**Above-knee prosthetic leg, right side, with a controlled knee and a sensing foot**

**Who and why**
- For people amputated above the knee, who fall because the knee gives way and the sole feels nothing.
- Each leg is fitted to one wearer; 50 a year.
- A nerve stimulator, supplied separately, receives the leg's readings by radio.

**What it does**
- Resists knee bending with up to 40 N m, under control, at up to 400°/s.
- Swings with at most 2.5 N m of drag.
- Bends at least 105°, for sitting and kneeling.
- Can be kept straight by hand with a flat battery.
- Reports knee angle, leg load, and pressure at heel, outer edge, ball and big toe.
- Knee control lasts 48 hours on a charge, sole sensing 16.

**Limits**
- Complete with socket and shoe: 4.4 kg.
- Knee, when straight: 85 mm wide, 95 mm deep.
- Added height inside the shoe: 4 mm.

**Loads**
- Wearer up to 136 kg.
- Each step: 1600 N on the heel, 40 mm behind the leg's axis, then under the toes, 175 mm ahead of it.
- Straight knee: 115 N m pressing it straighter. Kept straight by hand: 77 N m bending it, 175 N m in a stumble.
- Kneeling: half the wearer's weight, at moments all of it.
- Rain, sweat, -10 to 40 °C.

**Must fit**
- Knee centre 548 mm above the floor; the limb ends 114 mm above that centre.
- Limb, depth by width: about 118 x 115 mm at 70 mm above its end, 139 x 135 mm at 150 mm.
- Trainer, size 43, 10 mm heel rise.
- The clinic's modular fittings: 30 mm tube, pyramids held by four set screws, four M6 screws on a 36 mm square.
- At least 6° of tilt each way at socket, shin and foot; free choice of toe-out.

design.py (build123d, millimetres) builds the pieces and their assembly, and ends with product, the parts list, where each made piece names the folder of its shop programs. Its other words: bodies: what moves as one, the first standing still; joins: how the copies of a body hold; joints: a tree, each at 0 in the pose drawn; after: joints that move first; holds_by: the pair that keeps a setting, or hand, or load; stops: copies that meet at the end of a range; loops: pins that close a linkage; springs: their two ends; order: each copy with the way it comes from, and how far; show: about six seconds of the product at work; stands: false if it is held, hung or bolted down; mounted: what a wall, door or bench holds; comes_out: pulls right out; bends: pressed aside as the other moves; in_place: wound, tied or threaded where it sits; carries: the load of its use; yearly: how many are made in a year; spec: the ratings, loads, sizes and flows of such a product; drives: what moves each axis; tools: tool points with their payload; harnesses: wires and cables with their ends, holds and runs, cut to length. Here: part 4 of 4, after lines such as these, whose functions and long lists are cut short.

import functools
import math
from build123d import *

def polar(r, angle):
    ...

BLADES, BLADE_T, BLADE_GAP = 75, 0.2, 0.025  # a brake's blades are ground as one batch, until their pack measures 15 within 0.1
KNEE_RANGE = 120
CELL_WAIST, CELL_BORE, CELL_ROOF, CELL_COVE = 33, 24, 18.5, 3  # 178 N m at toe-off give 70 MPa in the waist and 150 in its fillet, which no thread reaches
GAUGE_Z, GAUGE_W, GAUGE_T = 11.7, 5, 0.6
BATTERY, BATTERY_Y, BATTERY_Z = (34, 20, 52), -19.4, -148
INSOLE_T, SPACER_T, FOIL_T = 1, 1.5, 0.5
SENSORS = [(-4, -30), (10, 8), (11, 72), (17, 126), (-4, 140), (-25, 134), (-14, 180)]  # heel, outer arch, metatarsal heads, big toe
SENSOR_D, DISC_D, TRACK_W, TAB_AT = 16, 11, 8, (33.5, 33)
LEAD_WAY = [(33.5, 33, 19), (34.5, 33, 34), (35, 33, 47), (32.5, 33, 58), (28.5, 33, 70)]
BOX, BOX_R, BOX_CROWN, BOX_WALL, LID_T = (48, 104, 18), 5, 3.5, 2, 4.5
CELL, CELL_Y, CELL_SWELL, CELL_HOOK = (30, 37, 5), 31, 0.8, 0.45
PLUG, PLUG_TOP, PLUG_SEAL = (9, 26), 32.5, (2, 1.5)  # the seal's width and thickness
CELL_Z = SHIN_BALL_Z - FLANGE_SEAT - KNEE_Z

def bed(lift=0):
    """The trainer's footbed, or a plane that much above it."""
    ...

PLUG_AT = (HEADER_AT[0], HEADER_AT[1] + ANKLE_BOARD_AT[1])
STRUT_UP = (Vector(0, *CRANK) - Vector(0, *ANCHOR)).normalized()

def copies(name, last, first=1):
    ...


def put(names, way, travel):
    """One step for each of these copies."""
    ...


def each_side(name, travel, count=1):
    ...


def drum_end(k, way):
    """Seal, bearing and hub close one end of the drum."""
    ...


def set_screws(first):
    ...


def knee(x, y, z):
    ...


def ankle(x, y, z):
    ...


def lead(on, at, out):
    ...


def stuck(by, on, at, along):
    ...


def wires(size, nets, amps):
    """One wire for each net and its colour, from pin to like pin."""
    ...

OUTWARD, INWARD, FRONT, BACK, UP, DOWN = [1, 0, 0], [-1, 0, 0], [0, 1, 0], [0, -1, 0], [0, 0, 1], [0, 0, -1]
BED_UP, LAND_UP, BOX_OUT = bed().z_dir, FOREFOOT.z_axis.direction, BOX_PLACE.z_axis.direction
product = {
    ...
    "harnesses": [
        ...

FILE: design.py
        {"name": "Angle lead", "after": "Angle board screw-2",
         "ends": {"a": {"board": "Angle board-1", "ref": "J1"}, "b": {"board": "Main board-1", "ref": "J3"}},
         "holds": {"neck": stuck("glue", "Frame-1", knee(-25.4, 0, -60), DOWN), "arm": stuck("tape", "Frame-1", knee(-28.6, -17.5, -100.5), BACK)},
         "runs": [["a", 24, "neck", 55, knee(-27.8, 0, -82), knee(-28.8, -6, -97), "arm", 18, knee(-27.3, -27.3, -100.5), "b"]],
         "wires": wires("AWG30 PTFE", {"+3V3": "red", "GND": "black", "HALL_A": "white", "HALL_B": "yellow"}, 0.012)},
        {"name": "Battery leads", "after": "Main board screw-4",
         "ends": {"a": lead("Battery-1", knee(8, BATTERY_Y, BATTERY_Z + 4.5), BACK), "b": {"board": "Main board-1", "ref": "BT1"}},
         "runs": [["a", 23, knee(8, -28.5, -140.5), "b"]],
         "wires": wires("AWG26 silicone", {"VBAT": "red", "GND": "black", "NTC": "yellow"}, 1.6)},
        {"name": "Gauge lead", "after": "Tray screw-3",
         "ends": {"a": lead("Strain gauges-1", knee(0, -CELL_WAIST / 2 - GAUGE_T, CELL_Z + GAUGE_Z + GAUGE_W / 2), BACK), "b": {"board": "Main board-1", "ref": "J4"}},
         "holds": {"tray": stuck("tape", "Tray-1", knee(-7, -24.7, -146), UP)},
         "runs": [["a", 42, knee(-1, -24.5, -176), "tray", 18, "b"]],
         "wires": wires("AWG30 PTFE", {"+3V3": "red", "FRONT-": "white", "FRONT+": "green", "REAR-": "yellow", "REAR+": "blue", "GND": "black"}, 0.007)},
        {"name": "Cell leads", "after": "Ankle board screw-3",
         "ends": {"a": lead("Ankle cell-1", ankle(2, CELL_Y + 13, BOX_WALL + CELL[2]), BOX_OUT), "b": {"board": "Ankle board-1", "ref": "BT1"}},
         "runs": [["a", 42, ankle(2, CELL_Y + 5, 14), "b"]],
         "wires": wires("AWG26 silicone", {"VCELL": "red", "GND": "black", "NTC": "yellow"}, 0.25)},
        {"name": "Insole lead",
         "ends": {"a": lead("Sensor foil-1", list(bed(INSOLE_T + FOIL_T).from_local_coords(TAB_AT)), UP),
                  "b": {"on": "Insole plug-1", "by": "mould", "at": ankle(PLUG_AT[0], PLUG_AT[1] - PLUG[1] / 2, PLUG_TOP - 4.5), "out": DOWN}},
         "runs": [{"via": ["a", 118, *map(list, LEAD_WAY[1:4]), [31, 33, 72], [40, 33, 79], [51, 28, 68], [59, 18, 71], "b"], "cover": "white sleeve"}],
         "wires": wires("AWG30 PTFE", dict(zip([f"S{k}" for k in range(1, 8)] + ["+3V3"], ("brown", "orange", "yellow", "green", "blue", "violet", "grey", "red"))), 0.002)},
    ],
    "order": [
        {"group": "coil", "steps": [{"put": ["Bobbin-1"]}, {"put": ["Coil-1"], "in_place": "wound"}]},
        # Each O-ring is greased and laid into the spline by itself; the ties squeeze it afterwards.
        {"group": "stator", "steps": [{"put": ["Pole plate-2"]}, *put(["Core-1", *copies("Torque dowel", 10, 6), "Inner spline-1", "Coil O-ring-2", "@coil", "Coil O-ring-1",
                                                                       *copies("Torque dowel", 5)], OUTWARD, 50)]},
        {"group": "piston", "steps": [{"put": ["Piston-1"]}, *put("Piston O-ring-1", DOWN, 10)]},
        {"group": "brake", "steps": [
            {"put": ["Drum-1"]}, *drum_end(2, INWARD), *put("@stator", OUTWARD, 45), *put(["Hub dowel-2", *copies("Tie screw", 8, 5)], INWARD, 25),
            # The drum lies on its closed end. Each blade is spread with fluid and laid in by itself, in full view, with its teeth in the keyways or the flutes.
            *put([f"{('Outer', 'Inner')[k % 2]} blade-{k // 2 + 1}" for k in range(BLADES)], OUTWARD, 35), *put("Pole plate-1", OUTWARD, 25), *drum_end(1, OUTWARD),
            *put(["Hub dowel-1", *copies("Tie screw", 4), "Hub sleeve-1"], OUTWARD, 30), *put("Ring magnet-1", INWARD, 10), *put("@piston", UP, 15),
            # The brake is pumped empty at its port, and then filled there at 20 C until the piston has risen 1 mm off its floor.
            {"put": ["Brake fluid-1"], "in_place": "poured"}, *put(["Sealing ring-1", "Fill plug-1", "Piston spring-1", "Pyramid-1", *copies("Pyramid screw", 4)], UP, 35),
            *put("Crank bush-1", OUTWARD, 30), *put("Spring rod-1", (0, *polar(1, 230)), 30), *put("Crank pin-1", OUTWARD, 35)]},
        {"put": ["Frame-1"]},
        {"group": "load cell", "steps": [{"put": ["Load cell-1"]}, {"put": ["Strain gauges-1"], "in_place": "wound"}]},  # their tape is wrapped round the waist and bonded
        *put("@load cell", DOWN, 20), *put(copies("Load cell screw", 4), UP, 220), *put(["Pyramid-2", *copies("Pyramid screw", 8, 5)], DOWN, 35),
        *put(copies("Stop block", 2), BACK, 40), *each_side("Stop screw", 25, 2), *each_side("Stop dowel", 25), *put(copies("Bumper", 2), FRONT, 50),
        {"group": "pawl", "steps": [{"put": ["Lock pin-1"]}, *put("Tail post-1", INWARD, 15)]},
        *put(["Lock bush-1", "Lock stop-1", "Frame post-1"], OUTWARD, 30), {"put": ["@pawl"], "path": [[-24, 0, 0], [0, 40, 0]]}, *put("Lock knob-1", OUTWARD, 20), *put("Knob pin-1", FRONT, 30),
        {"put": ["Lock spring-1"], "path": [[-8, 0, 0], [0, 40, 0]]},
        *put("@brake", UP, 130), *each_side("Pivot pin", 20), *each_side("Ear screw", 20, 6),
        *put(["Assist spring-1", "Spring guide-1"], -STRUT_UP, 110), *put(copies("Spacer", 2), FRONT, 30), *put("Anchor pin-1", OUTWARD, 65),
        {"group": "main board", "steps": [{"put": ["Main board-1"]}, *put(["Power switch-1", "Charging jack-1"], BACK, 15)]},
        {"group": "electronics", "steps": [{"put": ["Tray-1"]}, *put(["Battery pad-1", "Battery-1"], UP, 120), *put("@main board", DOWN, 110),
                                           *put(copies("Main board screw", 4), BACK, 30), *put("Apron-1", UP, 10)]},
        *put(["@electronics", *copies("Tray screw", 3)], BACK, 50), *put(["Angle board-1", *copies("Angle board screw", 2)], INWARD, 15),
        *put(["Knee cap-1", *copies("Knee cap screw", 2)], FRONT, 30),
        {"group": "cover", "steps": [{"put": ["Shin cover-1"]}, *[{"put": [name], "path": [[0, 20, 0], [0, 0, 70]]} for name in ("Button-1", "Membrane-1")], *put(copies("Light pipe", 2), BACK, 20)]},
        *put("@cover", DOWN, 200), *each_side("Cover screw", 15), *put("Port cap-1", BACK, 10),
        *put("Right cap-1", OUTWARD, 30), *put("Left cap-1", INWARD, 30), *each_side("Side cap screw", 20),
        {"group": "foot", "steps": [
            {"put": ["Outer leaf-1"]}, *put("Inner leaf-1", FRONT, 200), *put(["Heel pad-1", "Sole leaf-1", *copies("Sleeve nut", 2)], -LAND_UP, 30),
            *put([*copies("Forefoot washer", 2), *copies("Forefoot bolt", 2)], LAND_UP, 30), *put("Clamp plate-1", FRONT, 40),
            *put(["Foot block-1", *copies("Foot bolt", 2), "Pyramid-3", *copies("Pyramid screw", 12, 9), "Ankle clamp-1"], UP, 40), *set_screws(9),
            *put("Tube-1", UP, 40), *put("Pinch screw-2", INWARD, 30),
            *[{"put": [name], "in_place": "opened"} for name in ("Leaf sock-1", "Foot cover-1", "Shoe sock-1")]]},  # stretched and pulled on
        *put("Knee clamp-1", DOWN, 30), *set_screws(5), *put("@foot", DOWN, 50), *put("Pinch screw-1", INWARD, 30),
        {"group": "socket", "steps": [{"put": ["Socket-1"]}, *put("Air valve-1", FRONT, 20), *put("Anchor plate-1", UP, 260),
                                      *put(["Socket adapter-1", *copies("Socket screw", 4)], DOWN, 60), *put("Liner-1", UP, 260)]},
        *put("@socket", UP, 30), *set_screws(1),
        {"group": "insole", "steps": [{"put": ["Insole layer-1"]}, *put(["Insole spacer-1", "Sensor foil-1", *copies("Load disc", len(SENSORS)), "Insole layer-2"], BED_UP, 10)]},
        *put("@insole", -BED_UP, 20), {"put": TRAINER_PARTS, "in_place": "tied"},  # unlaced, pulled on with the insole in it, and tied
        {"group": "ankle board", "steps": [{"put": ["Ankle board-1"]}, *put("Insole header-1", BOX_OUT, 10)]},
        {"group": "ankle box", "steps": [{"put": ["Ankle box-1"]}, *put(["Ankle cell-1", "@ankle board", *copies("Ankle board screw", 3), "Ankle lid-1", *copies("Lid screw", 4), "Plug seal-1"], BOX_OUT, 25),
                                         *put("Window cap-1", BACK, 10), *put("Window cap-2", FRONT, 10)]},
        *put("@ankle box", BOX_OUT, 30), {"put": ["Strap-1"], "in_place": "wound"}, *put("Insole plug-1", BOX_OUT, 25),
    ],
    "show": [{"move": {"knee": angle, **{f"socket alignment.{way}": 0 for way in ("tilt", "lean", "turn")}}, "seconds": seconds}
             for angle, seconds in 2 * [(7, 0.3), (2, 0.3), (62, 0.5), (0, 0.5)] + [(KNEE_RANGE, 1.4), (0, 1.4)]],
    "carries": [{"on": ["Sole leaf-1"], "newtons": 1335, "way": UP}],  # a wearer of 136 kg
    "stands": False,
    "mounted": ["Socket-1"],  # on the wearer's thigh
    "spec": {"grams": 4400, "volts": 7.4, "run_hours": 48, "loads": [{"joint": "knee", "newton_metres": 40}]},
}
